**Kick-off: portable optical fibre fusion splicer**

Installation crews join fibres in the street, up ladders and in vans. They need a battery tool that welds two glass fibres end to end with an electric arc, checks the joint and shrinks a protection sleeve over it. We plan 3,000 a year.

**Work it must take**
- Claddings of 0.08 to 0.15 mm; 0.25 mm coatings, 0.9 mm buffers and 2 to 3 mm jackets. Coated fibre is cleaved 8 to 16 mm long, buffered fibre 16 mm.
- Sleeves up to 60 mm long, shrunk within 15 s.
- Claddings no more than 0.5 µm out of line when fused.
- Every joint proof-pulled with 1.8 to 2.5 N.

**Carrying and use**
- At most 160 mm in any direction when closed, strap fittings included, and 2.2 kg with battery.
- Neck strap with snap hooks of 4 mm wire; 30 N on each hook.
- A touchscreen that can be read from the front or the back of the tool and keeps its angle under a 2 N touch.
- 250 splices with sleeves per charge; battery changed without tools.
- Worn electrodes changed on site with one screwdriver.
- No arc while a finger can reach it.

**Surroundings**
- −10 to +50 °C, dust, light rain, wind of 15 m/s.
- A 0.5 m drop on to a hard floor, on any face.

**Connections**
- 9 to 14 V DC through a 5.5 x 2.5 mm barrel plug.
- USB micro-B, including plugs with an overmould of 10.6 x 8.5 mm.

**Cost**
- Works cost of €900 or less. Spend it where it improves the joint.

Processes and suppliers are open. Please come back with a layout, the reasons for it, and a verdict on every line above.

# The design

Sizes are in mm. x runs across the tool, y to the rear, z up from the ground.

## What the brief comes to

The hard part is 0.5 µm between two glass ends in a tool that gets dropped. A fall from 0.5 m at 1.92 kg, my mass ceiling, brings 1.92 × 9.81 × 0.5 = 9.4 J. Grooves, optics and electrodes therefore share one metal unit, and the plastic case only carries it.

## Decisions

**1. Fibre across the top, oven behind it, battery below.** The holders reach 53 each side with their stroke. An oven in line with them would add its 62 trough: 106 + 62 = 168, over the limit. It lies parallel instead, 44 behind the fibre. A battery on the back would add its 22.5 and a 2.2 wall to the 136.7 depth, making 161.4. Flat underneath, it also keeps the weight low.

**2. Two fixed microscopes at right angles.** Offset has two directions, so one view isn't enough. One camera swung between two positions saves a module but needs a drive that repeats to less than a micron. I use two, each 45° from upright, in one V-shaped alignment base. Two red lamps in the cover shine past the fibre into them.

**3. One alignment axis per fibre, on leaf springs.** Both axes under one fibre would stack two mechanisms. Instead the left and right groove stands move square to each other, and one design turned half round serves both. Ball slides would stick and jump at these steps and cost more. Each stand rides on two steel leaves, 13 wide and 0.15 thick, with 16 free.
- Step: 0.5 pitch / (20 steps × 150 gearing) = 0.17 µm.
- Push-back at the 0.5 stop: 2 × 193,000 × 13 × 0.15³ / 16³ × 0.5 = 2.1 N. A coil spring of about 4 N keeps the nut on one thread flank.
- Leaf stress there: 3 × 193,000 × 0.15 × 0.5 / 16² = 170 MPa.
- Leaves also shorten as they bend, by 0.6 × 0.05² / 16 = 0.1 µm at 0.05 travel. The other axis corrects that.

**4. A spring does the proof pull.** Each holder stands on a miniature ball rail with 2 of travel either way. A screw and nut push it inward against a coil spring. For the test the nut backs off and only the spring pulls, so a motor fault can't overload the joint. The spring has 18 coils of 0.35 wire, 41 long free and 12 fitted: 0.0726 N/mm × (29 ± 2) = 1.96 to 2.25 N.

**5. One holder for every fibre.** The rubber pad starts 17 from the splice, behind a 16 cleave. The V-groove block steps down at 7.5, which clears the coating of an 8 cleave. A 120° groove 0.15 deep puts a 0.25 coating within 0.01 of the fibre's line. Jackets stop 24 from the splice, so they end 48 apart and a 60 sleeve covers both.

**6. Arc in a closed chamber.** Two tungsten electrodes stand 2 apart in glass-filled PPS holders, under caps with two screws each. The microscope barrels are PPS too, because they lie under the electrodes. A foam-sealed cover shuts out wind and lowers two sprung ceramic pins on to the fibres. A Hall switch blocks the arc once the cover has opened 4°. At its rear edge, 65 from the hinge, the gap to the deck is then 0.7 + 65 × sin 4° = 5.2, too little for a finger.

**7. Oven.** A 0.3 aluminium trough sits between two strip heaters of 22 W each at 9 V. Strips of 24 W at 12 V would give only 27 W together at 9 V and take 20 s over a sleeve. Above 9 V the control board pulses the heaters to hold 44 W. Housing and lid are PPS because the heaters run near 200 °C. The fan has its own duct from slots in the rear panel, and water in the oven drains the same way.

**8. Monitor hinged at its top edge.** It folds over the front and swings up until it faces the rear. Two friction hinges give 0.4 N m. A 2 N touch at 82 takes 0.16, and about 150 g of monitor at 50 takes 0.07.

**9. Case and rubber.** The deck carries splicing unit, hinges, oven and strap, so it is glass-filled PBT with 2.5 walls. Body, rear panel and base are PC-ABS. The corner bumpers are EPDM, which stays elastic at −10 °C. Metal sleeves through them take the screw force.

## How 3,000 a year are made

- **Injection moulding** for case, cover, monitor, oven, electrode holders and caps: the volume pays for moulds. It asks for even walls, 0.5 to 1° of draft on most faces, cored bosses and slides for side holes.
- **Die casting, then milling** for bench, stages and fibre holders: stock only on seats that matter, cut in one set-up. The holders' lids are cast too, and only drilled.
- **Sawn aluminium profile** for alignment base and groove stands: one section throughout, so no milling of the V. The cost aim decides this.
- **Rubber pressing** for bumpers, port flap and key mat: thin, pocketed sections and small undercuts that strip.
- **Stamped** leaves, flat; **laser-cut and bent** trough, contacts and strap brackets; **turned** barrels and sleeves; **die-cut** foam and film.
- **Bought:** geared steppers with screws, rails, cameras, lenses, V-groove blocks, electrodes, heaters, fan, arc supply, touchscreen, friction hinges and a pack of six 18650 cells.

## Putting it together

1. Fit sensors, motors, leaves, stands, microscopes and cameras to the alignment base.
2. Fit springs, feed motors, rails and stages to the bench. Join the two on pins, one in a hole and one in a slot.
3. Hold a straight wire on the fibre's line with a gauge on the stage pins. Bond both V-grooves against it and centre the electrode holders on it. This replaces tight tolerances on the parts between them.
4. Fit keypad, oven and fan to the deck, then the splicing unit from below; add electrodes, caps and fibre holders.
5. Pin on the cover, then fit monitor and body.
6. Plug in the leads with the base lying alongside. Fit base, rear panel and bottom plate.
7. Add bumpers, strap fittings and battery.

## Verdicts

| Target | Verdict |
|---|---|
| 160 in any direction | Met with the strap rings hanging: 144.4 over the strap brackets, 136.7 deep, 138.2 high |
| 2.2 kg | Met: 1.92 kg at most |
| Fibres, jackets, cleaves | Met by geometry; grip to be tested |
| 60 sleeve | Met: 62 trough |
| Shrunk in 15 s | Missed from a cold trough. From a warm one my estimate of 530 J takes 530 / 44 = 12 s anywhere from 9 to 14 V, to be tested. Trough and heaters take about 1.9 J/K, so from 20 °C they need up to 1.9 × 180 = 340 J more, which makes (530 + 340) / 44 = 20 s. Before release the energy from a warm and a cold trough has to be measured, and a warm-up ahead of the sleeve or stronger heaters worked out from it; the model has neither yet |
| 0.5 µm | Step 0.17 µm; result to be tested with the image processing |
| Proof pull | 1.96 to 2.25 N from a nominal spring. The usual 10% either way on spring load makes that 1.76 to 2.48, too low at the bottom, so the springs must be sorted by force or ordered to a closer tolerance, with room for rail friction, which is to be tested |
| Strap, 30 N | Bracket and ring hold a straight pull: 85 MPa, and 15 × 4.3 / 0.40 = 161 MPa with the load spread over the bracket's tongue, against about 205 MPa yield. The deck's inserts are to be tested. The ring leaves 7.6 for the 4 hook |
| Screen | Met with the cover shut: 183° of swing; 0.23 of 0.4 N m used. An open cover hides a screen that faces the rear, and leans on it. I have to ask the buyer whether it must be read from the back while fibres are laid in; if so, the cover must open another way |
| 250 splices | To be tested: 73.4 Wh / 250 = 1,060 J each, of which the sleeve takes about 530 from a warm trough and up to 530 + 340 = 870 from a cold one, which leaves only 190 for the rest. Screen and cameras alone, at 1.9 W, use that in 100 s. The energy of a whole cycle has to be added up first, and a larger pack or a trough that wastes less heat worked out from it |
| Battery without tools | Met: one finger lifts the latch and draws it out |
| Electrodes | Met: two cap screws each |
| Finger and arc | Met: 5.2 gap at switch-off |
| Temperature, dust, rain, wind | To be tested; the case seams have no gaskets, so how they keep rain and dust off the boards, by their laps or by added seals, has still to be worked out |
| 0.5 m drop | Missed on the top, front and sides, where the rubber doesn't land first, below. The rear has too little rubber to spare the panel; the underside is to be tested |
| 9 to 14 V, barrel plug | Socket and heaters suit the range; to be tested at both ends |
| USB | Met: 11.2 x 9 opening |
| €900 | Not costed: quotes for parts, moulds and assembly at 3,000 a year must be summed before the design is released. Served by sawn profiles, leaves in place of ball slides, and left and right sharing parts |

Trade-offs, of which I accept only the second:
- Upside down, the cover's ridge lands first, 2.2 above the rubber posts. On the front, the lower bumper's lip is only level with the folded monitor. On either side, the strap bracket stands 3.7 beyond the rubber and lands first. At the rear the rubber stands only 1 beyond the panel, and stopping 9.4 J in 1 would take 9,400 N, so the panel strikes too. Before release the cover needs rubber on its top, the lip and side bumpers must stand proud of monitor and brackets, and the rear rubber must stand further out. How far has to be worked out from the 9.4 J, within the 160 limit, which leaves 15.6 in width. The model doesn't have these changes yet.
- Both end clamps of the oven are part of its lid, so the fitter must hold both fibre ends taut while shutting it.

design.py (build123d, millimetres) builds the pieces and their assembly, and ends with product, the parts list, where each made piece names the folder of its shop programs. Its other words: bodies: what moves as one, the first standing still; joins: how the copies of a body hold; joints: a tree, each at 0 in the pose drawn; stops: copies that meet at the end of a range; couples: gears, screws, belts and cables; followers: pushed along until they touch; springs: their two ends; cables: drawn only; order: each copy with the way it comes from, and how far; show: about six seconds of the product at work; bends: pressed aside as the other moves; limbs: a latch, tab or flap that bends as part of its piece; yearly: how many are made in a year; spec: the ratings, loads, sizes and flows of such a product; tools: tool points with their payload. Part 1 of 3:

FILE: design.py
"""Portable fusion splicer for optical fibre: two motors align the claddings, two feed them into an arc."""
import math

from build123d import *


CUT, KEEP = Mode.SUBTRACT, Mode.INTERSECT
UP, DOWN, RIGHT, LEFT, FORE, AFT = (0, 0, 1), (0, 0, -1), (1, 0, 0), (-1, 0, 0), (0, -1, 0), (0, 1, 0)

# Housing
WALL, DRAFT, TALL_DRAFT = 2.2, 1, 0.6
SHUT_DRAFT = 3  # of an edge along which a mould's halves shut on each other
BODY_X, FRONT, REAR, CORNER = 61.6, -58, 63, 3.5
BASE_Z, WAIST, ROOF_Z, NECK, DECK_Z = 12.2, 35, 37, 93.5, 110
DECK_X, DECK_FRONT, SKIN = 62.5, -58.2, 2.5
UNDER_DECK = DECK_Z - SKIN
SEAM = [(46, WAIST), (46.3, 46), (50.3, 47), (51, NECK)]  # y, z; its step lies behind the lower bumper
SEAM_LAP = 2
LABEL = (-26, 35.5, 50, 80)  # y, y, z, z of the recess on the right
FLAP_Y, FLAP_W, FLAP_Z, FLAP_HINGE = -39, 18, (50, 85), 78.7
FLAP_TAB, NAIL_GAP = (8, 3.5), 1.6
USB_Z, USB_HOLE = 55.9, (11.2, 9)  # USB micro-B, whose plug's overmould is 10.6 x 8.5 at most
JACK_Z, JACK_D, JACK_AF, JACK_FLANGE = 69.5, 12, 11, 13.8  # DC panel socket 5.5 x 2.5
BODY_SCREWS, PANEL_SCREWS = [(55.2, -35), (55.2, 42)], [(20, 55.7)]
BOSS, PILOT, SMALL_BOSS, SMALL_PILOT = 6.4, 2.3, 4.6, 1.75  # for tapping screws 2.9 and 2.2

# Bumpers and strap fittings; outlines and pockets are y, z
SIDE_X, NOSE_X, SLEEVE_L, LONG_SLEEVE_L, SLEEVE_D, SLEEVE_HEAD = 68.5, 59, 6, 8.2, 5, 9.2
TILT_Y, TILT_Z = -65, 103.3  # monitor's axis and the upper front screw
UPPER_SCREW, LOWER_SCREWS = (53, 97.3), [(-51, 40.5), (53, 40)]
NOSE_Y, NOSE_R = -63, 9.7
POST_Y, POST_X, POST_Z, BUMPER_REAR = 55.3, 58.4, 136, 64
UPPER_EDGE = [(-51.5, 113), (-44.5, 111), (-24.5, 112.5), (-20, 109), (30, 108.5), (33.5, 112.8), (POST_Y, 112.8), (POST_Y, POST_Z), (BUMPER_REAR, POST_Z),
              (BUMPER_REAR, 89), (23.5, 89.5), (21.5, 102.8), (-9.5, 102.8), (-11.5, 93.2)]
UPPER_POCKETS = [(3, [(-59.5, 110.3), (-51.5, 110.8), (-40, 106.5), (-40, 100), (-52.5, 96.3), (-59.5, 96.3)]),
                 (2.3, [(-34.6, 109.3), (-25.5, 109.7), (-22, 105.3), (-34.6, 105.3)]), (2.3, [(-34.6, 102), (-14.8, 102), (-16, 96.5), (-34.6, 96.5)]),
                 (2.3, [(37.6, 110), (54.2, 110), (54.2, 105.7), (37, 105.7)]), (2.3, [(24.8, 101.5), (41.6, 101.5), (43.3, 93), (26.5, 93)]),
                 (1.2, [(-17, 105.7), (30, 105.7), (31, 111), (-21, 111)])]
LOWER_EDGE = [(-56.7, 0), (-38.2, 0), (-34.7, 5.3), (34, 4), (53, 4), (BUMPER_REAR, 9), (BUMPER_REAR, 51.5), (43, 51.8), (33.7, 38), (-38, 38.3), (-44.8, 48), (-57.5, 48), (-63, 39), (-62.3, 7.5)]
LOWER_POCKETS = [(2.3, [(-55.5, 31.6), (-41, 31.6), (-41, 23.6), (-55.5, 23.6)]), (2.3, [(-55.5, 19.2), (-41, 19.2), (-41, 10.8), (-55.5, 10.8)]),
                 (2, [(-32.5, 27), (34.8, 27), (34.8, 17.3), (-32.5, 17.3)]), (2.3, [(44, 30.8), (54.3, 30.8), (54.3, 10.5), (44, 10.5)]),
                 (1.2, [(-32.5, 31), (31.5, 31), (34, 40), (-37, 40)]), (1.2, [(-31, 11.8), (32, 11.8), (35.5, 2), (-35, 2)])]
FLUTE_Y, FLUTE_W, LIP_X, LIP_Y = 59, 2.6, (62.5, 66.3, 67.5), -70
FOOT_X, FOOT_Y, FOOT_D = 56.3, 41.3, 16
STRAP_Y, STRAP_Z, STRAP_X, STRAP_PITCH = 6, 98, 66.2, 21
STRAP_T, STRAP_L, STRAP_H, TONGUE_W, RING_WIRE, RING_W, RING_H = 0.8, 29, 8, 8.6, 1.6, 12.8, 10
SADDLE = [(-STRAP_L / 2, 0.4), (-7.2, 0.4), (-5.8, 1.8), (5.8, 1.8), (7.2, 0.4), (STRAP_L / 2, 0.4)]  # middle of the sheet: along, out
TONGUE = [(1.8, 0), (1.8, -8), (5.6, -8), (5.6, -13), (0.6, -13), (0.6, -5)]  # out, up; its end shuts the eye to 0.4
RING_AT, RING_R, RING_GAP = (3, -11.8), 2, 0.2

# Monitor, in its own frame: y up the glass from the axis, z out of it
LEAN, FOLDED, HALF_T, KNUCKLE_R, SHELL_WALL = 12, -12.7, 6, 6.3, 2
MONITOR_EDGE = [(56.5, -8), (61, -12.5), (61, -88), (56.5, -92.5)]
GLASS_EDGE, GLASS_T = [(52, -13.5), (55.6, -17.1), (55.6, -83.4), (52, -87)], 1.1
SCREEN_X, SCREEN_Y = 51.3, (-81.7, -23.6)
EAR_X, EAR_PAD_X, GRIP_Y, GRIP_RIBS = (15.3, 44.4), (21.5, 38), (-66, -28), 11
MIDDLE_KNUCKLE, OUTER_KNUCKLE = 14.7, (45, 58.8)
MONITOR_SCREWS = [(39.8, -5.5), (45, -87)]  # the upper ones clamp the shells on the hinges' shafts
HINGE_D, HINGE_AF, SHAFT_D, SHAFT_AF, SHAFT_X, RIB_Y = 8, 7, 5, 3, 35, -22.4

# Keypad: x, y, width, depth, corner radius
KEYS = [(-50, -49, 10, 8, 1.5), (-37, -44, 9, 9, 4.4), (-23.5, -49, 11, 8, 1.5), (23.5, -49, 11, 8, 1.5), (37, -43.5, 11, 8, 3.9), (50, -49, 10, 8, 1.5)]
LAMPS = [(-6, -49.5, 6.5, 3.4, 1), (6, -49.5, 6.5, 3.4, 1)]
FILM_EDGE, FILM_T = [(56, -57.4), (59, -54.4), (59, -35.3), (19, -35.3), (14, -42.5)], 0.175
KEY_EDGE, KEY_BOARD_Z, KEY_SCREWS = [(57.5, -55.2), (57.5, -39), (53, -39), (51, -37)], 103.5, [(14, -43), (48.5, -40.7)]
SWITCH_H, KEY_WEB, WEB_W = 2.5, 0.5, 1.2
KEY_PROUD = 0.7

# Wind cover
LIFT_Y, LIFT_Z, LIFT_R, LIFT_OPEN = -27.7, 116.6, 6.2, 108
RIM_Z, HUMP_Z, CAP_T, SEAT_Z = 110.7, 135.4, 2.2, 112.5
GASKET_Z, GASKET_T, FIBRE_SEAL, FIBRE_SEAL_AT = 108.9, 2.5, (3, 6, 4.5), (56.8, 115)  # foam of 8 kPa, squeezed 28 %, under seals of 25 kPa
COVER_KNUCKLE, DECK_LUG = (41.4, 51.2), (51.5, 62.2)
PIVOT_D, PIVOT_SEAT, PIVOT_PLAY, SHOULDER_L, PIVOT_THREAD = 3.5, 60, 0.3, 10, 3.75  # shoulder screw DIN 923 M2.5
HUMP_EDGE = [(17, -29.6), (19.5, -26.5), (19.5, 34), (16.5, 37.4)]
HUMP_SLOPE = [(-29.4, 122), (-13.5, HUMP_Z), (33, HUMP_Z), (38, 130)]
CAP_EDGE, RIDGE = [(14, -27.5), (17.2, -24.5), (17.2, 30.5)], (-18.5, 18.5, 31, 34, 133, 138.2)
WING_EDGE = [(38, -25.5), (59.5, -17.5), (59.5, 22.5), (34, 32)]
WING_FACETS = [[(0, 0, 129.5), (9, 0, 129.5), (0, 9, 129.5)], [(0, -25.5, 121.7), (9, -25.5, 121.7), (0, -8, 129.5)], [(21, -8, 129.6), (58, -14, 123.7), (34, -1, 129.4)],
               [(0, 28, 129.5), (9, 28, 129.5), (0, 32, 124)], [(57, 0, 124), (59.5, 0, 120.5), (57, 9, 124)]]
SCOOP_EDGE = [(33, -1), (75, -19), (75, 45), (33, 45)]
SCOOP_FACETS = [[(34, 0, 128), (59, -8, 120), (59, 22, 120)], [(34, 0, 128), (59, 22, 120), (34, 32, 123)]]
NOTCH_X, NOTCH_Z, STOP_TAB = 7, 118, (-8.7, 8.7, -36, -30.3)
SHOULDER_X, SHOULDER = (56.7, 59.8), [(-21, RIM_Z), (-20.8, 122.5), (-19.5, 124), (-15, 124), (-11.7, 119.5), (-11.5, RIM_Z)]  # y, z, behind each lug
MAGNET_D, MAGNET_T, CATCHES = 5, 3, [(22, 24), (-22, 24)]  # each pair pulls 6.7 N
HALL, HALL_Z, LAMP_LEAD = (42.5, 21.5), 112.2, (17, -17.5)  # the switch lets go once the cover has opened 4 degrees
PRESSER_X, PRESSER_D, PRESSER_L, PRESSER_HEAD, PRESSER_LIFT = 6, 2, 14, 4, 0.8
TUBE_Z, PRESSER_SPRING = (117, 123), (3.3, 0.2, 9.1)  # spring: outside, wire, fitted
LAMP_BOARD, LAMP_Z, LAMP_SCREWS = (-14, 14, -12, 24), 128, [(-9.5, -7), (9.5, 19)]
LAMP_T, LAMP_SOCKET, KEY_SOCKET = 1, (8, -7), (0, -47)

# Splicing unit, drawn from the splice point for the right side; the left is the same, turned half round
FIBRE_Y, FIBRE_Z = 6, 112
BENCH_TOP, BENCH_T = -16, 4
BENCH_EDGE = [(25.5, -44), (25.5, -21), (56, -21), (56, 9.5), (36.5, 9.5), (36.5, 36), (25.5, 44)]
BENCH_WINDOW = [(-5.5, -27), (19, -27), (19, 4), (5.5, 4)]
BENCH_SCREWS, VEE_SCREW, VEE_PIN = [(30, 31), (46, -16)], (15, 39.5), (0, 39.5)
PIN_SEAT, PIN_SLOT_L = 2.03, 2.6  # the rear flange pin stands in a reamed hole, the front one in a slot that points at it
RAIL_X, RAIL_L, RAIL_W, RAIL_PITCH, RAIL_H, CARRIAGE_HOLES = 38, 38, 7, 15, 8, (8, 12)  # miniature rail, size 7; the carriage hides its middle hole
STROKE, PITCH, FEED_Y, FEED_Z = 2, 0.5, 17.5, -12.5
SPRING_SEAT, LUG_X, NUT_L, MOTOR_WALL = (8, 12), (24, 27), 3.5, (34.5, 36.5)
RETURN_SPRING, ALIGN_SPRING, GUIDE_D = (5, 0.35, 12), (5.5, 0.45, 12), 3
STAGE_X, STAGE_W, STAGE_TOP, FACED_Y, PEG_Y = (21, 52), 18, -5, 12, -12
SENSOR_MOUTH, SENSOR_BEAM, SENSOR_FOOT = 6, 5.15, 4  # from its screw; a pin or a screw's tip cuts the beam at mid-stroke
HOLDER_X, HOLDER_W, HOLDER_PINS, HOLDER_SCREW = (12, 51), 18, [(RAIL_X, -5.5), (RAIL_X, 5.5)], (46.5, 5)
CLAMP_MID, CLAMP_L, CLAMP_EYE, CLAMP_Y, CLAMP_R, CLAMP_OPEN = 25, 24.8, 13.8, 5.5, 2.2, 120
PAD, PAD_X, JACKET_PAD, JACKET_PAD_X = (7, 4, 1), 20.5, (10, 4, 3), 30.7  # rubber of 70 Shore A, behind the longest cleave; foam of 100 kPa, on edge
CLAMP_MAGNETS = [(-3.1, -11), (3.1, -11)]  # from the middle of the lid's pin, poles opposed
CLAMP_FRONT, CLAMP_TAB, CABLE_W, CABLE_DEPTH, SINK_D = -17, (7, 3.5, 3.2), 3.4, 1.2, 4.6  # finger tab: width, out, up
FIBRE_GROOVE, FIBRE_VEE, CHANNEL_X = 0.15, 120, 24  # depth and angle of the groove that puts a 0.25 coating on the fibre's line, and a 0.9 buffer just over it
FIBRE_RELIEF_W, JACKET_RELIEF = 2, (4, 2)  # under the lid, before and behind its pad: width; width, depth
GROOVE_X, GROOVE_STEP, GROOVE_W, GROOVE_H, GROOVE_V, FUNNEL = (3, 9.5), 7.5, 4, 7, 0.08, 1.5
ARC_GAP, ELECTRODE_D, COLLAR_Y = 2, 2, (16, 19)  # electrode 2 across, collar 4 x 3
SEAT_X, SEAT_Y, SEAT_T, SEAT_SCREW, APRON_Y, LIGHT_SLOT = 10, (10, 26.2), 4.5, (7, 31.5), 3, (2.8, 8)
WELL_Y, WELL_UNDER, EAR_Z, EAR_Y, LEAD_X = (17.8, 24.8), -9, -7.5, 37, 4.4
CAP_H, CAP_PINCH, CAP_SCREW, BARRIER_X = 3.4, 0.04, (7.2, 13), (3.2, 4.3)
CONTACT_T, CONTACT_W, CONTACT_Z, CONTACT_SCREW_Y = 0.3, 5, -6.5, 22.3
MOTOR_HOLES, FEED_SCREW_L, ALIGN_SCREW_L = 9, 12, 20
# Slant sizes: a runs down the front microscope from the fibre, b down the rear one
VEE_IN, VEE_OUT, VEE_X, VEE_Y, FLANGE_T = 35, 39, 22, 43, 3
LEAF_A, LEAF_B, LEAF_T, ANCHOR_B, STAND_B = (15, 23), (6.5, 34.7), 0.15, 29, (-3.5, 6, 13)
STAND_X, ALIGN_X, BOLT_B, BOLT_PITCH, REACH = (5, 18), 14, (9.5, 32), 7.5, 0.5
STAND_MID, STAND_TOP, STOP_D, STOP_DEPTH = sum(STAND_X) / 2, -6, 3, 3.5
ALIGN_NUT, NUT_SEAT, NUT_PROUD = (4.5, 6), (4.6, 5.5), 2  # diameter, length; the nut's free end centres the spring
BARREL_A, BARREL_D, BARREL_NOSE, BARREL_THREAD, CAMERA_A, CAMERA_THREAD = (11.5, 49), 8, 7.2, 16, 45, 5  # lens mount M8 x 0.5, whose tapped hole the nose passes
LENS_D, LENS_T, LENS_R, LENS_DEPTH = 5, 4, 6.2, 3.7  # it images the fibre 2.6 times larger

# Sleeve oven
OVEN_X, OVEN_Y, OVEN_Z, OVEN_FLOOR, OVEN_LINE = 57, (39, 62), 125, 121, 50
LID_Y, LID_R, LID_OPEN, LID_CROWN, OVEN_LUG = 58.6, 2.4, 100, 134.4, (46, 50)
ANVIL_X, ANVIL_Z, OVEN_SCREW_X, OVEN_MAGNET, OVEN_LEAD = (44, 54), 123.8, 53, (42, 43), (-12, 55)  # a fibre lies on the anvils, a cable behind them
OVEN_STEPS = [(49, 52, 116), (51.5, 54.6, 120)]  # x, x, z of the stepped recess at each end of its front
TROUGH_L, TROUGH_W, TROUGH_H, TROUGH_T, TROUGH_SCREW = 62, 6, 6.4, 0.3, (34.5, -5)  # takes a 60 sleeve
FAN_AT, FAN_Z, FAN_S, FAN_HOLES, FAN_SINK = (-38.7, 47.5), 103.5, 25, 20, 2  # fan 25 x 10
DUCT_WALL, DUCT_FLOOR = 1.2, [(30, 88), (56, 70), (REAR, 70)]  # y, z

# Base, battery and boards
BAY_X, BAY_FRONT, BAY_R, PLATE_T, PLATE_SCREWS = 49.3, -53.4, 1, 1, [(53.3, -43), (53.3, 24), (53.3, 55.5)]
BATTERY_X, BATTERY_Y, BATTERY_Z, CASE_WALL = 48.8, (-47.5, 63), (12.25, 33.2), 1.5
LATCH_W, LATCH_Y, CATCH_L, LATCH_LIP, LATCH_LIFT, KEY_X = 16, (41, 55), 5, (25, 30), 7, -34
CELL_D, CELL_WRAP, CELL_TAPE = 18.5, 0.1, 0.4  # 18650 at its largest
PLUG_X, PLUG_Y, PLUG_Z, PLUG_HOLES, BLADES_X = 28, (-52.6, -42.2), 41, 19, (-3.75, -1.25, 1.25, 3.75)
BOARD, BOARD_Z, BOARD_T, BOARD_SCREWS = (-58.6, 58.6, -53, 24), 53, 1.6, [(44, -48.5), (44, 19.5)]
ARC_AT, ARC_Z, ARC_HOLES = (0, 41), 45, 48
SOCKETS = {"battery": (30.5, -47), "adapter": (-52, -23), "feed 1": (52, 8), "feed 2": (-52, -6), "align 1": (52, -8), "align 2": (-52, 9), "camera 1": (0, 5), "camera 2": (0, 18),
           "screen": (8, -46), "keys": (-17, -48), "lamps": (52, -21), "heater": (-30.5, 19.5), "fan": (-16, 19), "arc": (31, 19), "frame": (16, 19), "cover": (52, -32)}


def outline(points, r=0, inset=0):
    """A polygon with its corners rounded, drawn in by inset."""
    with BuildSketch() as sketch:
        turning = sum(a[0] * b[1] - a[1] * b[0] for a, b in zip(points, [*points[1:], points[0]]))
        Polygon(*(points if turning > 0 else points[::-1]), align=None)
        if inset:
            offset(amount=-inset, kind=Kind.INTERSECTION, mode=Mode.REPLACE)
        if r:
            fillet(sketch.vertices(), r)
    return sketch.sketch


def prism(shape, start, end, taper=0, plane=Plane.XY):
    """The outline lies at start, and is drawn in by the taper on its way to end."""
    with BuildPart() as solid:
        extrude(outline(shape) if isinstance(shape, list) else shape, abs(end - start), dir=UP)
        if taper:
            draft(solid.faces() - solid.faces().filter_by(Plane.XY), Plane.XY, taper)
    return plane.offset(start).location * (solid.part if end > start else solid.part.mirror(Plane.XY))


def across(shape, x0, x1, taper=0):
    """An outline in y and z, run along x."""
    return prism(shape, x0, x1, taper, Plane.YZ)


def rectangle(x0, x1, y0, y1):
    return [(x0, y0), (x1, y0), (x1, y1), (x0, y1)]


def block(x0, x1, y0, y1, z0, z1, taper=0, r=0):
    return prism(outline(rectangle(x0, x1, y0, y1), r), z0, z1, taper)


def rounded(solid, r, rim):
    """A room or a shell with all its edges rounded, but those on the level of its rim."""
    return solid.fillet(r, [edge for edge in solid.edges() if abs(edge.center().Z - rim) > 0.01])


def lead_in(x, y, z0, z1):
    """It flares the mouth of a pocket that is 2 x wide and opens to the rear at y: most at z0, hardly at z1."""
    flare = 0.3 + abs(z1 - z0) * math.tan(math.radians(SHUT_DRAFT)) * math.sqrt(2)
    return prism(both([(x - 2, y - flare - 2), (x + flare + 8, y + 8)]), z0, z1, SHUT_DRAFT)


def rod(start, way, d, length, taper=0):
    plane, tip = Plane(start, z_dir=way), d / 2 - length * math.tan(math.radians(taper))
    return Solid.make_cone(d / 2, tip, length, plane) if taper else Solid.make_cylinder(d / 2, length, plane)


def posts(places, d, z0, z1, taper=0):
    return [rod((x, y, z0), (0, 0, z1 - z0), d, abs(z1 - z0), taper) for x, y in places]


def turned(profile):
    """A profile of radius and z, revolved."""
    with BuildPart() as solid:
        with BuildSketch(Plane.XZ):
            add(outline(profile))
        revolve(axis=Axis.Z)
    return solid.part


def band(line, t, inside=1):
    """The section of bent sheet round its middle line; the inside radius is so many thicknesses."""
    with BuildSketch() as sketch:
        with BuildLine():
            FilletPolyline(*line, radius=(inside + 0.5) * t)
        trace(line_width=t)
    return sketch.sketch


def with_flats(d, flats):
    with BuildSketch() as section:
        Circle(d / 2)
        Rectangle(d, flats, mode=KEEP)
    return section.sketch


def pair(*solids):
    return [*solids, *(s.mirror(Plane.YZ) for s in solids)]


def both(points):
    """Points of the right half, and their mirror images."""
    return [*points, *((-x, y) for x, y in points[::-1])]


def twice(points):
    """Points of the right half, and the same turned half round."""
    return [*points, *((-x, -y) for x, y in points)]


def at(point, way):
    return Plane(point, z_dir=way).location


def facet(points, inset):
    a, b, c = map(Vector, points)
    return Plane(a, z_dir=(b - a).cross(c - a)).offset(-inset)


def slant(a, b):
    """y and z of a place given in slant sizes."""
    return (b - a) / math.sqrt(2), -(a + b) / math.sqrt(2)


def unslant(y, z):
    return -(y + z) / math.sqrt(2), (y - z) / math.sqrt(2)


def knuckle(y, z, r, x0, x1, web):
    """A round hinge knuckle with its web, drafted at both ends."""
    low = min(z - r, *(p[1] for p in web))
    with BuildPart() as solid:
        add([rod((x0, y, z), RIGHT, 2 * r, x1 - x0), across(web, x0, x1)])
        add(block(x0, x1, y - 20, y + 20, low, z + r + 1, TALL_DRAFT), mode=KEEP)
    return solid.part


def lid_section(front, r, opens):
    """A lid about its pin; the flat at its heel lands on the seat when it is open."""
    heel = math.radians(opens - 90)
    with BuildSketch() as sketch:
        add(outline([(front, -r), (0, -r), (r * math.cos(heel), r * math.sin(heel)), (r * math.tan(math.pi / 4 - heel / 2), r), (front + 0.15, r)]))
        Circle(r)
    return sketch.sketch


# ---------------------------------------------------------------- housing
def sleeve(inset):
    return block(-BODY_X + inset, BODY_X - inset, FRONT + inset, REAR - inset, WAIST, NECK - inset, TALL_DRAFT, CORNER - inset)


def behind_seam(gap):
    return across([*((y + gap, z) for y, z in SEAM), (90, NECK), (90, WAIST)], -90, 90)

def seam_lip(play):
    """The rear panel's lip, or with play the body's rebate for it."""
    low, high, top = SEAM[2][0] - SEAM_LAP - 2 * play, SEAM[3][0] - SEAM_LAP - 2 * play, NECK - WALL - 0.2 + 2 * play
    return sleeve(WALL / 2 - play / 2) & across([(low, SEAM[1][1] - 1), (high, top), (55, top), (55, SEAM[1][1] - 1)], -90, 90)


def wall_x(z):
    return BODY_X - (z - WAIST) * math.tan(math.radians(TALL_DRAFT))

def side_walls():
    with BuildPart() as walls:
        add(sleeve(0))
        add(sleeve(WALL), mode=CUT)
        add(block(-57, 57, -53.5, 58.5, NECK - 3, NECK, r=2), mode=CUT)
        add(posts(both(BODY_SCREWS + PANEL_SCREWS), 8, NECK - WALL, NECK))
        add(posts(both(BODY_SCREWS + PANEL_SCREWS), 3.2, NECK - WALL, NECK), mode=CUT)
        add([rod((-70, y, z), RIGHT, SLEEVE_D + 0.1, 140) for y, z in LOWER_SCREWS], mode=CUT)
    return walls.part


FLAP_X = -wall_x(FLAP_Z[1]) + 0.5


def usb_outline(grow):
    w, h = (size / 2 + grow for size in USB_HOLE)
    return outline(rectangle(-w, w, USB_Z - h, USB_Z + h), 1 + grow)


def make_body():
    with BuildPart() as body:
        add(side_walls())
        add([behind_seam(-0.25), seam_lip(0.1)], mode=CUT)
        add(across(outline(rectangle(*LABEL), 1), wall_x(LABEL[3]) - 0.3, 63), mode=CUT)
        add(across(outline(rectangle(FLAP_Y - FLAP_W / 2, FLAP_Y + FLAP_W / 2, *FLAP_Z), 2), FLAP_X, -63), mode=CUT)
        add(Pos(0, FLAP_Y) * across(usb_outline(0), -57, -63), mode=CUT)
        add([Pos(0, FLAP_Y, JACK_Z) * across(with_flats(JACK_D + 0.2, JACK_AF + 0.2), -57, -63), rod((-63, FLAP_Y, FLAP_Z[1] - 3), RIGHT, 2.6, 6)], mode=CUT)
    return body.part


def fan_duct(wall):
    """The way from the inlet slots to the fan, or with a wall its outside. Water that gets into the oven runs out over its floor."""
    (x, y), half = FAN_AT, FAN_S / 2 - 0.2 - DUCT_WALL + wall
    floor = [(along, z - 1.2 * wall) for along, z in DUCT_FLOOR]
    return block(x - half, x + half, y - half, REAR - WALL - 0.6 + wall, NECK - 0.1 if wall else NECK, 60, TALL_DRAFT, 1 + wall) & across([*floor, (REAR, NECK), (floor[0][0], NECK)], -90, 0)


def key_groove():
    return block(KEY_X - 1.5, KEY_X + 1.5, BATTERY_Y[0] - 0.5, REAR + 5, WAIST, WAIST + 1.6, DRAFT)


def make_rear_panel():
    with BuildPart() as panel:
        add(side_walls())
        add(behind_seam(0.25) + seam_lip(0), mode=KEEP)
        add(fan_duct(DUCT_WALL))
        add([fan_duct(0), key_groove()], mode=CUT)
        add([block(x - 1.3, x + 1.3, REAR - 4, REAR, DUCT_FLOOR[-1][1], 89) for x in (FAN_AT[0] + 4.3 * k for k in range(-2, 3))], mode=CUT)  # fan's inlet
    return panel.part


def flap_hinge():
    return across(rectangle(-FLAP_W / 2, FLAP_W / 2, FLAP_HINGE - 0.8, FLAP_HINGE + 0.8), 0, -1.8)


def flap_nail_gap():
    return block(0, -NAIL_GAP, -FLAP_W / 2, FLAP_W / 2, FLAP_Z[0] - 6, FLAP_Z[0] + 0.2)


def make_flap():
    """Origin: the floor of its recess, at the middle of the ports."""
    low, high = FLAP_Z
    with BuildPart() as flap:
        add(across(outline(rectangle(0.2 - FLAP_W / 2, FLAP_W / 2 - 0.2, low + 0.2, high - 0.2), 2), 0, -3, 5))
        add(across(outline(rectangle(-FLAP_TAB[0] / 2, FLAP_TAB[0] / 2, low - FLAP_TAB[1], low + 2), 2), -NAIL_GAP, -3.6, 5))  # pull tab; a nail goes behind it
        add(rod((0, 0, JACK_Z), LEFT, JACK_FLANGE + 0.6, 2.1), mode=CUT)
        add(flap_hinge(), mode=CUT)
        add(across(usb_outline(0.25), 0, 1.2))  # plugs the USB opening
        add(at((0, 0, high - 3), RIGHT) * turned([(0, 0), (1.25, 0), (1.25, 1.8), (1.8, 1.8), (0.8, 3.8), (0, 3.8)]))  # tether
    return flap.part


SPIGOT_X = BODY_X - WALL - 0.05


def base_cores():
    """The battery's bay with its lead-in and the groove for its key, and the hollows beside it."""
    bay, hollow = block(-BAY_X, BAY_X, BAY_FRONT, REAR + 5, BASE_Z, WAIST, 0.55), block(BAY_X + 1.6, BODY_X - 2, FRONT + 2.4, REAR - 2, BASE_Z, WAIST - 2, TALL_DRAFT)
    return [key_groove(), rounded(bay, BAY_R, BASE_Z), lead_in(BAY_X, REAR + 0.2, BASE_Z, WAIST), *pair(rounded(hollow, BAY_R, BASE_Z))]


def base_groove():
    return block(-55, 55, FRONT - 15, FRONT + 1.6, 28, 30.6)


def base_side_holes():
    return [rod((SPIGOT_X - 4.2, y, z), RIGHT, 4, 20) for y, z in LOWER_SCREWS]


def make_base():
    with BuildPart() as base:
        add(block(-BODY_X - 0.2, BODY_X + 0.2, FRONT + 0.2, REAR + 0.2, BASE_Z, WAIST, TALL_DRAFT, CORNER))
        add(block(-SPIGOT_X, SPIGOT_X, FRONT + WALL + 0.1, REAR - WALL - 0.1, WAIST, ROOF_Z, TALL_DRAFT, 1.3))
        add(block(KEY_X - 3.2, KEY_X + 3.2, BATTERY_Y[0] - 2.2, REAR - WALL - 0.2, ROOF_Z, ROOF_Z + 1.4, DRAFT))
        add([*base_cores(), base_groove(), *posts(both(PANEL_SCREWS), 6.6, WAIST, ROOF_Z)], mode=CUT)  # the rear panel's screws are driven through the roof
        add([block(x - 1, x + 1, BAY_FRONT - 1, BATTERY_Y[0], WAIST, WAIST - 10, TALL_DRAFT) for x in (-30, 10)])  # battery's stops
        add(block(PLUG_X - 6.2, PLUG_X + 6.2, *PLUG_Y, WAIST, ROOF_Z), mode=CUT)
        add(posts(PLUG_SCREWS, SMALL_BOSS, ROOF_Z, PLUG_Z, DRAFT))
        add(posts(PLUG_SCREWS, SMALL_PILOT, PLUG_Z, WAIST), mode=CUT)
        add(pair(*(block(SPIGOT_X - 4.2, SPIGOT_X, y - 4, y + 4, WAIST, z + 4, TALL_DRAFT) for y, z in LOWER_SCREWS)))
        add(pair(*base_side_holes()), mode=CUT)
        add(posts(both(PLATE_SCREWS), BOSS + 0.4, WAIST - 1, BASE_Z, TALL_DRAFT))
        add([*posts(both(PLATE_SCREWS), PILOT, BASE_Z, BASE_Z + 10, TALL_DRAFT), *posts(both(PLATE_SCREWS), 3.2, ROOF_Z, BASE_Z + 12, TALL_DRAFT)], mode=CUT)
        for places, top in ((both(BOARD_SCREWS), BOARD_Z), (ARC_SCREWS, ARC_Z)):
            add(posts(places, BOSS, ROOF_Z, top, DRAFT))
            add(posts(places, PILOT, top, max(top - 11, ROOF_Z - 0.5), TALL_DRAFT), mode=CUT)
    return base.part


ARC_SCREWS = both([(ARC_HOLES / 2, ARC_AT[1])])
PLUG_SCREWS = [(PLUG_X + s * PLUG_HOLES / 2, sum(PLUG_Y) / 2) for s in (-1, 1)]


def make_bottom_plate():
    with BuildPart() as plate:
        with BuildSketch():
            add(outline(rectangle(-60, 60, -50, REAR), 3))
            add(outline(rectangle(-LATCH_W / 2 - 1, LATCH_W / 2 + 1, LATCH_Y[1] - CATCH_L - 2, LATCH_Y[1] + 0.6), 0.5), mode=CUT)
            with Locations(both(PLATE_SCREWS)):
                Circle(1.6, mode=CUT)
        extrude(amount=PLATE_T)
    return plate.part


def battery_room(inset):
    return block(-BATTERY_X + inset, BATTERY_X - inset, BATTERY_Y[0] + inset, BATTERY_Y[1] - inset, BATTERY_Z[1], BATTERY_Z[0] + inset, TALL_DRAFT)


def socket_notch():
    return block(PLUG_X - 7.15, PLUG_X + 7.15, BATTERY_Y[0] - 1, BATTERY_Y[0] + 3, BATTERY_Z[1], 24, SHUT_DRAFT)


def finger_pocket():
    half, (floor, top) = LATCH_W / 2 + 1.7, BATTERY_Z
    pocket = block(-half, half, LATCH_Y[0] - 0.2, BATTERY_Y[1] + 5, top, floor, TALL_DRAFT)
    return pocket.fillet(CASE_WALL / 2, pocket.edges().group_by(Axis.Z)[1]) + lead_in(half, BATTERY_Y[1], top, floor)


def latch_width():
    """The latch narrows toward its lip."""
    return block(-LATCH_W / 2, LATCH_W / 2, 0, BATTERY_Y[1] + 20, BATTERY_Z[0] - 1.1, LATCH_LIP[1], SHUT_DRAFT)


def latch_underside():
    """y, z, from the catch's face to the tip of the lip."""
    (low, top), end = LATCH_LIP, BATTERY_Y[1]
    return [(LATCH_Y[1], BATTERY_Z[0] - 1.1), (LATCH_Y[1] + 0.3, top - CASE_WALL), (end - CASE_WALL - 0.1, top - CASE_WALL), (end - CASE_WALL, low), (end, low)]


def make_battery_case():
    """A finger hooks under the latch's lip, lifts it and draws the pack out. The catch has a 20 degree lead-in; a wall keeps its pocket from the cells."""
    floor, (root, knee), top, half = BATTERY_Z[0], LATCH_Y, LATCH_LIP[1], LATCH_W / 2
    latch = [(root - 1, floor), (knee - CATCH_L, floor), (knee - CATCH_L + 3, floor - 1.1), *latch_underside(), (BATTERY_Y[1] - 0.1, top),
             (knee - CASE_WALL + 0.3, top), (knee - CASE_WALL, floor + CASE_WALL), (root - 0.1, floor + CASE_WALL), (root - 0.1, floor + 3), (root - 1, floor + 3)]
    room = battery_room(CASE_WALL) - block(-half - 3.2, half + 3.2, root - 1.7, BATTERY_Y[1] + 5, floor, BATTERY_Z[1], TALL_DRAFT)
    with BuildPart() as case:
        add(rounded(battery_room(0), 1.5 * CASE_WALL, BATTERY_Z[1]))
        add([rounded(room, CASE_WALL / 2, BATTERY_Z[1]), finger_pocket(), socket_notch()], mode=CUT)
        with BuildSketch(Plane.YZ) as section:
            add(outline(latch))
            fillet([v for v in section.vertices() if round(v.Y, 2) in (floor + CASE_WALL, top - CASE_WALL)], CASE_WALL / 2)
        add(extrude(amount=half, both=True, mode=Mode.PRIVATE) & latch_width())
    return case.part


def make_battery_lid():
    top, (y0, y1) = BATTERY_Z[1], BATTERY_Y
    with BuildPart() as lid:
        add(block(-BATTERY_X, BATTERY_X, y0, y1, top, top + CASE_WALL, DRAFT, 1.5 * CASE_WALL))
        fillet(lid.faces().sort_by(Axis.Z)[-1].edges(), CASE_WALL / 2)
        add(block(KEY_X - 1, KEY_X + 1, y0 + 1, y1 - 1, top + CASE_WALL, top + CASE_WALL + 1.5, DRAFT))  # key: any other way round, it meets the bay's mouth
        add(pair(block(BATTERY_X - 2.8, BATTERY_X - 1.6, 41, y1 - 4, top, top - 2), block(14, 40, y1 - 2.8, y1 - 1.6, top, top - 2)))
    return lid.part


def deck_room():
    return rounded(block(SKIN - DECK_X, DECK_X - SKIN, DECK_FRONT + SKIN, REAR - SKIN, NECK, UNDER_DECK, DRAFT), SKIN / 2, NECK)


def key_shapes(keys, grow, z0, z1, taper=0):
    return [block(x - w / 2 - grow, x + w / 2 + grow, y - d / 2 - grow, y + d / 2 + grow, z0, z1, taper, r + grow) for x, y, w, d, r in keys]


def from_splice(points):
    return [(x, FIBRE_Y + y) for x, y in twice(points)]


def gasket_outline(play=0):
    """It follows the cover's rim, with a tab under the front recess and under each knuckle."""
    x0, x1 = COVER_KNUCKLE
    with BuildSketch() as gasket:
        add([outline(both(edge), inset=-0.3 - play) for edge in (WING_EDGE, HUMP_EDGE)])
        add([outline(both(edge), inset=2.9 + play) for edge in (WING_EDGE, HUMP_EDGE)], mode=CUT)
        add([outline(rectangle(*tab), inset=-play) for tab in ((-NOTCH_X - 2.6, NOTCH_X + 2.6, -28, -23.5), *((a, b, LIFT_Y + 2, -20) for a, b in ((x0, x1), (-x1, -x0))))])
    return gasket.sketch


def deck_cores():
    """Hollows under the middle knuckle, the cover's lugs and its stop, notches for the screen's lead, and room for the grommet and the stages' arms."""
    x0, x1, y0, y1 = STOP_TAB
    return [block(2 - MIDDLE_KNUCKLE, MIDDLE_KNUCKLE - 2, TILT_Y - 3, DECK_FRONT, NECK, TILT_Z + 3.5, DRAFT, 1), block(5, 11, DECK_FRONT - 1, DECK_FRONT + 3.5, NECK, NECK + 5, DRAFT),
            block(-MIDDLE_KNUCKLE - 0.7, MIDDLE_KNUCKLE + 0.7, TILT_Y - 2.6, TILT_Y + 2.6, NECK, TILT_Z + 2, SHUT_DRAFT),
            *posts([LAMP_LEAD], 10, UNDER_DECK - 1, DECK_Z - 1.5), *(side * block(STAGE_X[0] - 3, LUG_X[1] + 3, 9, FEED_Y + 5.5, -6, STAGE_TOP + 1.1, r=1) for side in SIDES),
            block(x0 + 1.8, x1 - 1.8, y0 + 1.8, y1 - 1.8, UNDER_DECK - 1, DECK_Z + 1.3, DRAFT),
            *pair(block(DECK_LUG[0] + 2.3, PIVOT_SEAT - 1.6, LIFT_Y - 3.6, LIFT_Y + 3.6, UNDER_DECK - 1, LIFT_Z + 3, DRAFT, 1))]


def deck_side_holes():
    """Seats of the right side: torque hinge, cover's pivot and threaded inserts."""
    return [Pos(0, TILT_Y, TILT_Z) * across(with_flats(HINGE_D - 0.06, HINGE_AF - 0.06), OUTER_KNUCKLE[0] - 0.1, 70),
            rod((DECK_LUG[0] - 0.1, LIFT_Y, LIFT_Z), RIGHT, PIVOT_D + 0.2, 20), rod((PIVOT_SEAT, LIFT_Y, LIFT_Z), RIGHT, 5.9, 10),
            rod((DECK_X - 4.8, *UPPER_SCREW), RIGHT, 4, 12), *(rod((DECK_X - 3, y, STRAP_Z), RIGHT, 4, 12) for y in STRAP_SCREWS)]


STRAP_SCREWS = [STRAP_Y - STRAP_PITCH / 2, STRAP_Y + STRAP_PITCH / 2]
FAN_SCREWS = [(FAN_AT[0] + s * FAN_HOLES / 2, FAN_AT[1] + FAN_HOLES / 2) for s in (-1, 1)]
SPLICE = Pos(0, FIBRE_Y, FIBRE_Z)
SIDES = [SPLICE, SPLICE * Rot(0, 0, 180)]


def tilt_knuckle(x0, x1):
    web = [(TILT_Y, TILT_Z + KNUCKLE_R), (DECK_FRONT + 1, TILT_Z + KNUCKLE_R), (DECK_FRONT + 1, NECK), (DECK_FRONT, NECK), (DECK_FRONT - 0.6, TILT_Z - 3), (TILT_Y, TILT_Z - 3)]
    return knuckle(TILT_Y, TILT_Z, KNUCKLE_R, x0, x1, web)


def make_deck():
    lift_web = [(LIFT_Y - LIFT_R - 0.1, DECK_Z - 1), (LIFT_Y + LIFT_R + 0.1, DECK_Z - 1), (LIFT_Y + LIFT_R, LIFT_Z), (LIFT_Y - LIFT_R, LIFT_Z)]
    x, y = SEAT_X + 0.6, HOLDER_W / 2 + 0.6
    opening = [(x, -SEAT_Y[1] - 0.6), (x, -y), (HOLDER_X[1] + STROKE + 0.6, -y), (HOLDER_X[1] + STROKE + 0.6, y), (x, y), (x, SEAT_Y[1] + 0.6)]
    with BuildPart() as deck:
        add(block(-DECK_X, DECK_X, DECK_FRONT, REAR, NECK, DECK_Z, DRAFT, CORNER))
        add(deck_room(), mode=CUT)
        add([tilt_knuckle(-MIDDLE_KNUCKLE, MIDDLE_KNUCKLE), *pair(tilt_knuckle(*OUTER_KNUCKLE))])
        add([*pair(knuckle(LIFT_Y, LIFT_Z, LIFT_R, *DECK_LUG, lift_web)), block(-9, 9, TILT_Y - 2.5, DECK_FRONT + 1, TILT_Z + 5, DECK_Z, DRAFT)])
        seam, r = sum(DECK_LUG) / 2, LIFT_R - 0.6
        add(pair(block(seam - 0.5, seam + 0.5, LIFT_Y - 8, LIFT_Y + 8, LIFT_Z + 8, LIFT_Z - 2.5) - block(0, 70, LIFT_Y - r, LIFT_Y + r, DECK_Z, LIFT_Z) - rod((0, LIFT_Y, LIFT_Z), RIGHT, 2 * r, 70)), mode=CUT)
        add(block(*STOP_TAB, DECK_Z, DECK_Z + 3.3, DRAFT, 1))
        add(pair(*(across([(FIBRE_Y + s * y, DECK_Z + z) for y, z in ((CABLE_W / 2, 0), (4.6, 0), (3.6, 2.3), (CABLE_W / 2 + 0.3, 2.3))], 60.2, 62) for s in (-1, 1))))  # fibre guides
        add(pair(*(rod((DECK_X - 1, y, STRAP_Z), RIGHT, 7.6, STRAP_X - DECK_X + 1, DRAFT) for y in STRAP_SCREWS)))
        add(pair(block(DECK_X - 4.6, DECK_X - 1, UPPER_SCREW[0] - 4, UPPER_SCREW[0] + 4, UNDER_DECK, NECK, TALL_DRAFT)))
        # Under the cover and the oven: magnet seats, a kerb round the heaters' leads, the gasket's groove, and an opening that the holders fill
        add([*posts(CATCHES, MAGNET_D + 3, DECK_Z, SEAT_Z, DRAFT), *posts([HALL], 7, DECK_Z, HALL_Z, DRAFT), *posts([OVEN_LEAD], 7, DECK_Z, DECK_Z + 3, DRAFT)])
        add([*posts(CATCHES, MAGNET_D + 0.1, SEAT_Z - MAGNET_T, SEAT_Z), *posts([HALL], 4.1, HALL_Z - 2, HALL_Z), prism(gasket_outline(0.1), GASKET_Z, DECK_Z)], mode=CUT)
        add(Pos(0, FIBRE_Y) * prism(outline(both(opening), 1), UNDER_DECK, DECK_Z), mode=CUT)
        # Underside: bosses, the fan's duct and ways for cables
        add(rod((*FAN_AT, UNDER_DECK), DOWN, FAN_S - 0.4, UNDER_DECK - FAN_Z, DRAFT))
        add(rod((*FAN_AT, FAN_Z), UP, FAN_S - 3, UNDER_DECK - FAN_Z, DRAFT), mode=CUT)
        add(block(FAN_AT[0] - 8, FAN_AT[0] + 8, OVEN_Y[0] + 2.5, FAN_AT[1] + 6.5, UNDER_DECK, DECK_Z, r=3), mode=CUT)
        for places, d, pilot, foot in ((both(BODY_SCREWS + PANEL_SCREWS), BOSS, PILOT, NECK), (from_splice(BENCH_SCREWS), BOSS, PILOT, FIBRE_Z + BENCH_TOP),
                                       (both(KEY_SCREWS), SMALL_BOSS, SMALL_PILOT, KEY_BOARD_Z), (FAN_SCREWS, SMALL_BOSS, SMALL_PILOT, FAN_Z)):
            add(posts(places, d, UNDER_DECK, foot, TALL_DRAFT))
            add(posts(places, pilot, foot, min(foot + 12, DECK_Z - 1), TALL_DRAFT), mode=CUT)
        add(posts(both([(OVEN_SCREW_X, OVEN_LINE)]), 2.4, UNDER_DECK, DECK_Z), mode=CUT)
        add([*posts([HALL], 2, UNDER_DECK, SEAT_Z), *posts([OVEN_LEAD], 4, DECK_Z + 3, UNDER_DECK, DRAFT), *posts([LAMP_LEAD], 5, UNDER_DECK, DECK_Z)], mode=CUT)
        add(key_shapes(KEYS + LAMPS, 0.1, UNDER_DECK, DECK_Z), mode=CUT)
        add([*deck_cores(), *pair(*deck_side_holes())], mode=CUT)
    return deck.part


def make_keypad_film():
    """It has a window for each key and lamp."""
    with BuildPart() as film:
        add(prism(outline(both(FILM_EDGE), 2), 0, FILM_T))
        add(key_shapes(KEYS + LAMPS, 0.1, 0, FILM_T), mode=CUT)
    return film.part

def make_key_mat():
    """Each key hangs on a thin web, 0.15 over its switch, and clicks at about 2.6 N."""
    with BuildPart() as mat:
        add(prism(outline(both(KEY_EDGE), 1), KEY_BOARD_Z, UNDER_DECK) & deck_room())
        add([*key_shapes(KEYS, WEB_W - 0.1, KEY_BOARD_Z, UNDER_DECK - KEY_WEB), *key_shapes(LAMPS, 0, KEY_BOARD_Z, KEY_BOARD_Z + SWITCH_H)], mode=CUT)
        add([*posts([key[:2] for key in KEYS], 4, KEY_BOARD_Z + SWITCH_H + 0.15, UNDER_DECK), *key_shapes(KEYS, -0.1, UNDER_DECK, DECK_Z + KEY_PROUD, DRAFT)])
        add(key_shapes(LAMPS, -0.15, UNDER_DECK, DECK_Z + FILM_T, DRAFT))
        add(posts(both(KEY_SCREWS), SMALL_BOSS + 0.1, KEY_BOARD_Z, UNDER_DECK), mode=CUT)
    return mat.part


def bare_board(edge, t, holes, d):
    with BuildPart() as board:
        add(prism(outline(edge, 1), 0, t))
        add(posts(holes, d, 0, t), mode=CUT)
    return board.part


def make_key_board():
    return bare_board(both(KEY_EDGE), BOARD_T, both(KEY_SCREWS), 2.4)


def make_control_board():
    return bare_board(rectangle(*BOARD), BOARD_T, both(BOARD_SCREWS), 3.2)


def make_lamp_board():
    """It is fitted face down, so x is turned over."""
    with BuildPart() as board:
        add(bare_board(rectangle(*LAMP_BOARD), LAMP_T, [(-x, y) for x, y in LAMP_SCREWS], 2.4))
        add(block(*LAMP_WINDOW, 0, LAMP_T, r=1), mode=CUT)
    return board.part


LAMP_WINDOW = (-PRESSER_X - 4, PRESSER_X + 4, FIBRE_Y - 4, FIBRE_Y + 4)


# ---------------------------------------------------------------- bumpers and strap
def bumper_face(edge, inner, pockets, screws, heads):
    with BuildPart() as slab:
        add(across(edge, inner, SIDE_X))
        chamfer(slab.faces().sort_by(Axis.X)[-1].edges(), 0.7)
        add([across(outline(points, 1.2), SIDE_X, SIDE_X - depth, 12) for depth, points in pockets], mode=CUT)
        add(across(rectangle(FLUTE_Y, FLUTE_Y + FLUTE_W, 0, POST_Z), SIDE_X - 0.8, SIDE_X), mode=CUT)
        for y, z in screws:
            add([rod((inner, y, z), RIGHT, SLEEVE_D, 10), rod((heads - 2, y, z), RIGHT, SLEEVE_HEAD + 0.2, 5)], mode=CUT)
    return slab.part


def make_upper_bumper():
    with BuildSketch() as edge:
        with BuildLine():
            line = Polyline((NOSE_Y, TILT_Z + NOSE_R), *UPPER_EDGE, (NOSE_Y, TILT_Z - NOSE_R))
            ThreePointArc(line @ 0, (NOSE_Y - NOSE_R, TILT_Z), line @ 1)
        make_face()
        fillet([v for v in edge.vertices() if v.X > NOSE_Y + 1], 1)
    with BuildPart() as bumper:
        add(bumper_face(edge.sketch, DECK_X, UPPER_POCKETS, [(TILT_Y, TILT_Z), UPPER_SCREW], DECK_X + SLEEVE_L))
        add(across(edge.sketch, NOSE_X, DECK_X) & block(0, 70, -80, DECK_FRONT - 0.1, 0, POST_Z))
        add(rod((NOSE_X, TILT_Y, TILT_Z), RIGHT, HINGE_D + 0.2, DECK_X - NOSE_X), mode=CUT)
        add(across(edge.sketch, POST_X, DECK_X) & block(0, 70, POST_Y, 70, DECK_Z + 0.1, POST_Z))
    return bumper.part


def make_lower_bumper():
    inner, under = BODY_X - 0.1, BASE_Z - PLATE_T
    with BuildPart() as bumper:
        add(bumper_face(outline(LOWER_EDGE, 1.5), inner, LOWER_POCKETS, LOWER_SCREWS, LOWER_SEAT + LONG_SLEEVE_L))
        add(across(rectangle(LIP_Y, FRONT, 9, 60), inner, LIP_X[0]), mode=CUT)
        add(across([(LIP_Y, 4), (LIP_Y, 31), (FRONT - 2, 43), (FRONT + 3, 43), (FRONT + 3, 4)], *LIP_X[:2]))  # guards the folded monitor
        add(across([(LIP_Y + 1.5, 7), (LIP_Y + 1.5, 29), (-64, 36), (-62, 36), (-62, 7)], *LIP_X[1:]))
        add([across(rectangle(LIP_Y, -50, 4, 9), 59, LIP_X[0]), across(outline([(-56.7, 0), (-38.2, 0), (-35.5, 4), (-35.5, under), (-56.7, under)], 1), 60, inner + 1)])
        add(across(outline(rectangle(FOOT_Y - 10, FOOT_Y + 10, 5, under), 1), FOOT_X - FOOT_D / 2, inner + 1))
        add(Pos(FOOT_X, FOOT_Y) * turned([(0, 0), (FOOT_D / 2 - 0.8, 0), (FOOT_D / 2 - 0.2, 0.6), (FOOT_D / 2 - 0.1, 6), (0, 6)]))
    return bumper.part


LOWER_SEAT = SPIGOT_X - 0.05  # the long sleeves pass through the wall and bear on the base's inserts


def sleeve_profile(length):
    return [(1.6, 0), (SLEEVE_D / 2, 0), (SLEEVE_D / 2, length - 2), (SLEEVE_HEAD / 2, length - 2), (SLEEVE_HEAD / 2, length - 0.4), (SLEEVE_HEAD / 2 - 0.4, length), (3, length), (1.6, length - 1.4)]


def make_bumper_sleeve(length):
    return turned(sleeve_profile(length))


def make_strap_bracket():
    """x along the housing, y up, z out from its bosses."""
    with BuildPart() as bracket:
        add(prism(band(SADDLE, STRAP_T), -STRAP_H / 2, STRAP_H / 2, plane=Plane.XZ))
        add(block(-STRAP_L / 2, STRAP_L / 2, -STRAP_H / 2, STRAP_H / 2, 0, 3, r=2), mode=KEEP)
        add(across(band([(y, z) for z, y in TONGUE], STRAP_T), -TONGUE_W / 2, TONGUE_W / 2))
        add(posts(both([(STRAP_PITCH / 2, 0)]), 3.2, 0, 3), mode=CUT)
    return bracket.part


def make_strap_ring():
    """Origin: the middle of its straight bar, where the wire's ends meet."""
    half = RING_W / 2
    with BuildPart() as ring:
        with BuildLine() as path:
            for s in (-1, 1):
                side = FilletPolyline((s * RING_GAP / 2, 0), (s * half, 0), (s * half, half - RING_H), radius=RING_R)
            ThreePointArc((-half, half - RING_H), (0, -RING_H), side @ 1)
        with BuildSketch(Plane.YZ.offset(RING_GAP / 2)):
            Circle(RING_WIRE / 2)
        sweep(path=path.wire())
    return ring.part


# ---------------------------------------------------------------- monitor
def monitor_half(inset, way):
    """The front (1) or back (-1) of the monitor with its ears, or the room in it."""
    depth = HALF_T - inset
    with BuildPart() as half:
        add(prism(outline(both(MONITOR_EDGE), 3.5 - inset, inset), 0, depth, DRAFT))
        chamfer(half.faces().sort_by(Axis.Z)[-1].edges(), 1.8 - inset / 2)
        for x0, x1, r in [(EAR_X[0] + inset, EAR_X[1] - inset, depth)] + ([] if inset else [(*EAR_PAD_X, HALF_T + 0.6)]):
            ear = rod((x0, 0, 0), RIGHT, 2 * r, x1 - x0) + across([(0, 0), (0, r), (-11, r), (-13, depth), (-13, 0)], x0, x1)
            add(pair(ear & block(x0, x1, -20, 20, 0, 8, DRAFT)))
    return half.part if way > 0 else half.part.mirror(Plane.XY)


def monitor_cores(way):
    """The room in a half, the seats of the hinges' shafts and the way of the screen's lead."""
    return [monitor_half(SHELL_WALL, way), *pair(block(SHAFT_X, 50, -SHAFT_D / 2, SHAFT_D / 2, -SHAFT_AF / 2, SHAFT_AF / 2)), rod((-EAR_X[0] - 3, 0, 0), RIGHT, 4, 2 * EAR_X[0] + 6)]


def monitor_shell(way):
    room, *seats = monitor_cores(way)
    with BuildPart() as shell:
        add(monitor_half(0, way))
        add(pair(prism([(58, GRIP_Y[0]), (60.5, GRIP_Y[0]), (62, GRIP_Y[0] + 2), (62, GRIP_Y[1] - 2), (60.5, GRIP_Y[1]), (58, GRIP_Y[1])], 0, way * (HALF_T - 1), DRAFT)))
        add(room, mode=CUT)
        add(pair(block(SHAFT_X + 0.5, SHAFT_X + 2.3, -9, 3, way * 4.5, 0, DRAFT) & monitor_half(1, way)))  # rib that takes the hinge's shaft
        ribs = [block(x - 0.8, x + 0.8, RIB_Y, -9, way * 4.5, 0, DRAFT) for x in (EAR_X[0] + 1.1, EAR_X[1] - 1.1)]  # they carry the ears' walls on to a cross rib
        add([*pair(*ribs), block(-59.5, 59.5, RIB_Y - 0.8, RIB_Y + 0.8, way * 4.5, min(0, 2 * way), DRAFT)])
        add(seats, mode=CUT)
    return shell.part


def make_bezel():
    ledge = HALF_T - GLASS_T
    with BuildPart() as bezel:
        add(monitor_shell(1))
        add(prism(outline(both(GLASS_EDGE), 1, -0.3), ledge, HALF_T + 1), mode=CUT)
        add(block(-SCREEN_X - 0.3, SCREEN_X + 0.3, SCREEN_Y[0] - 0.3, SCREEN_Y[1] + 0.3, 0, HALF_T), mode=CUT)
        step = (GRIP_Y[1] - GRIP_Y[0] - 7) / (GRIP_RIBS - 1)
        add(pair(*(prism([(57, y + 5), (62.5, y - 0.5), (62.5, y + 0.9), (57, y + 6.4)], HALF_T - 1.4, HALF_T) & across(rectangle(-99, 0, HALF_T - 1.4, 9), 58.2, 63)
                   for y in (GRIP_Y[0] + 1 + k * step for k in range(GRIP_RIBS)))), mode=CUT)
        add([*posts(both(MONITOR_SCREWS), SMALL_BOSS, HALF_T - SHELL_WALL, -2, DRAFT), *posts(both(MONITOR_SCREWS[:1]), 5.8, HALF_T - SHELL_WALL, 0, DRAFT)])
        add(posts(both(MONITOR_SCREWS), SMALL_PILOT, -2, ledge - 1), mode=CUT)
    return bezel.part


def monitor_wells():
    return posts(both(MONITOR_SCREWS), 4.6, -HALF_T - 1, -3.5)


def make_monitor_back():
    with BuildPart() as back:
        add(monitor_shell(-1))
        add(posts(both(MONITOR_SCREWS), 6.8, 1 - HALF_T, -2, DRAFT))
        add([*monitor_wells(), *posts(both(MONITOR_SCREWS), 2.4, -HALF_T, 0)], mode=CUT)
    return back.part


def make_touch_glass():
    return prism(outline(both(GLASS_EDGE), 1), HALF_T - GLASS_T, HALF_T)


def make_screen():
    return block(-SCREEN_X, SCREEN_X, *SCREEN_Y, 0.5, HALF_T - GLASS_T)


def make_hinge_barrel():
    with BuildPart() as barrel:
        add(across(with_flats(HINGE_D, HINGE_AF), OUTER_KNUCKLE[0], DECK_X))
        add([rod((DECK_X, 0, 0), LEFT, 3, 5.5), rod((OUTER_KNUCKLE[0], 0, 0), RIGHT, SHAFT_D + 0.04, 10)], mode=CUT)
    return barrel.part


def make_hinge_shaft():
    with BuildPart() as shaft:
        add([across(with_flats(SHAFT_D, SHAFT_AF), SHAFT_X, EAR_X[1]), rod((EAR_X[1], 0, 0), RIGHT, SHAFT_D, OUTER_KNUCKLE[0] + 10 - EAR_X[1])])
    return shaft.part
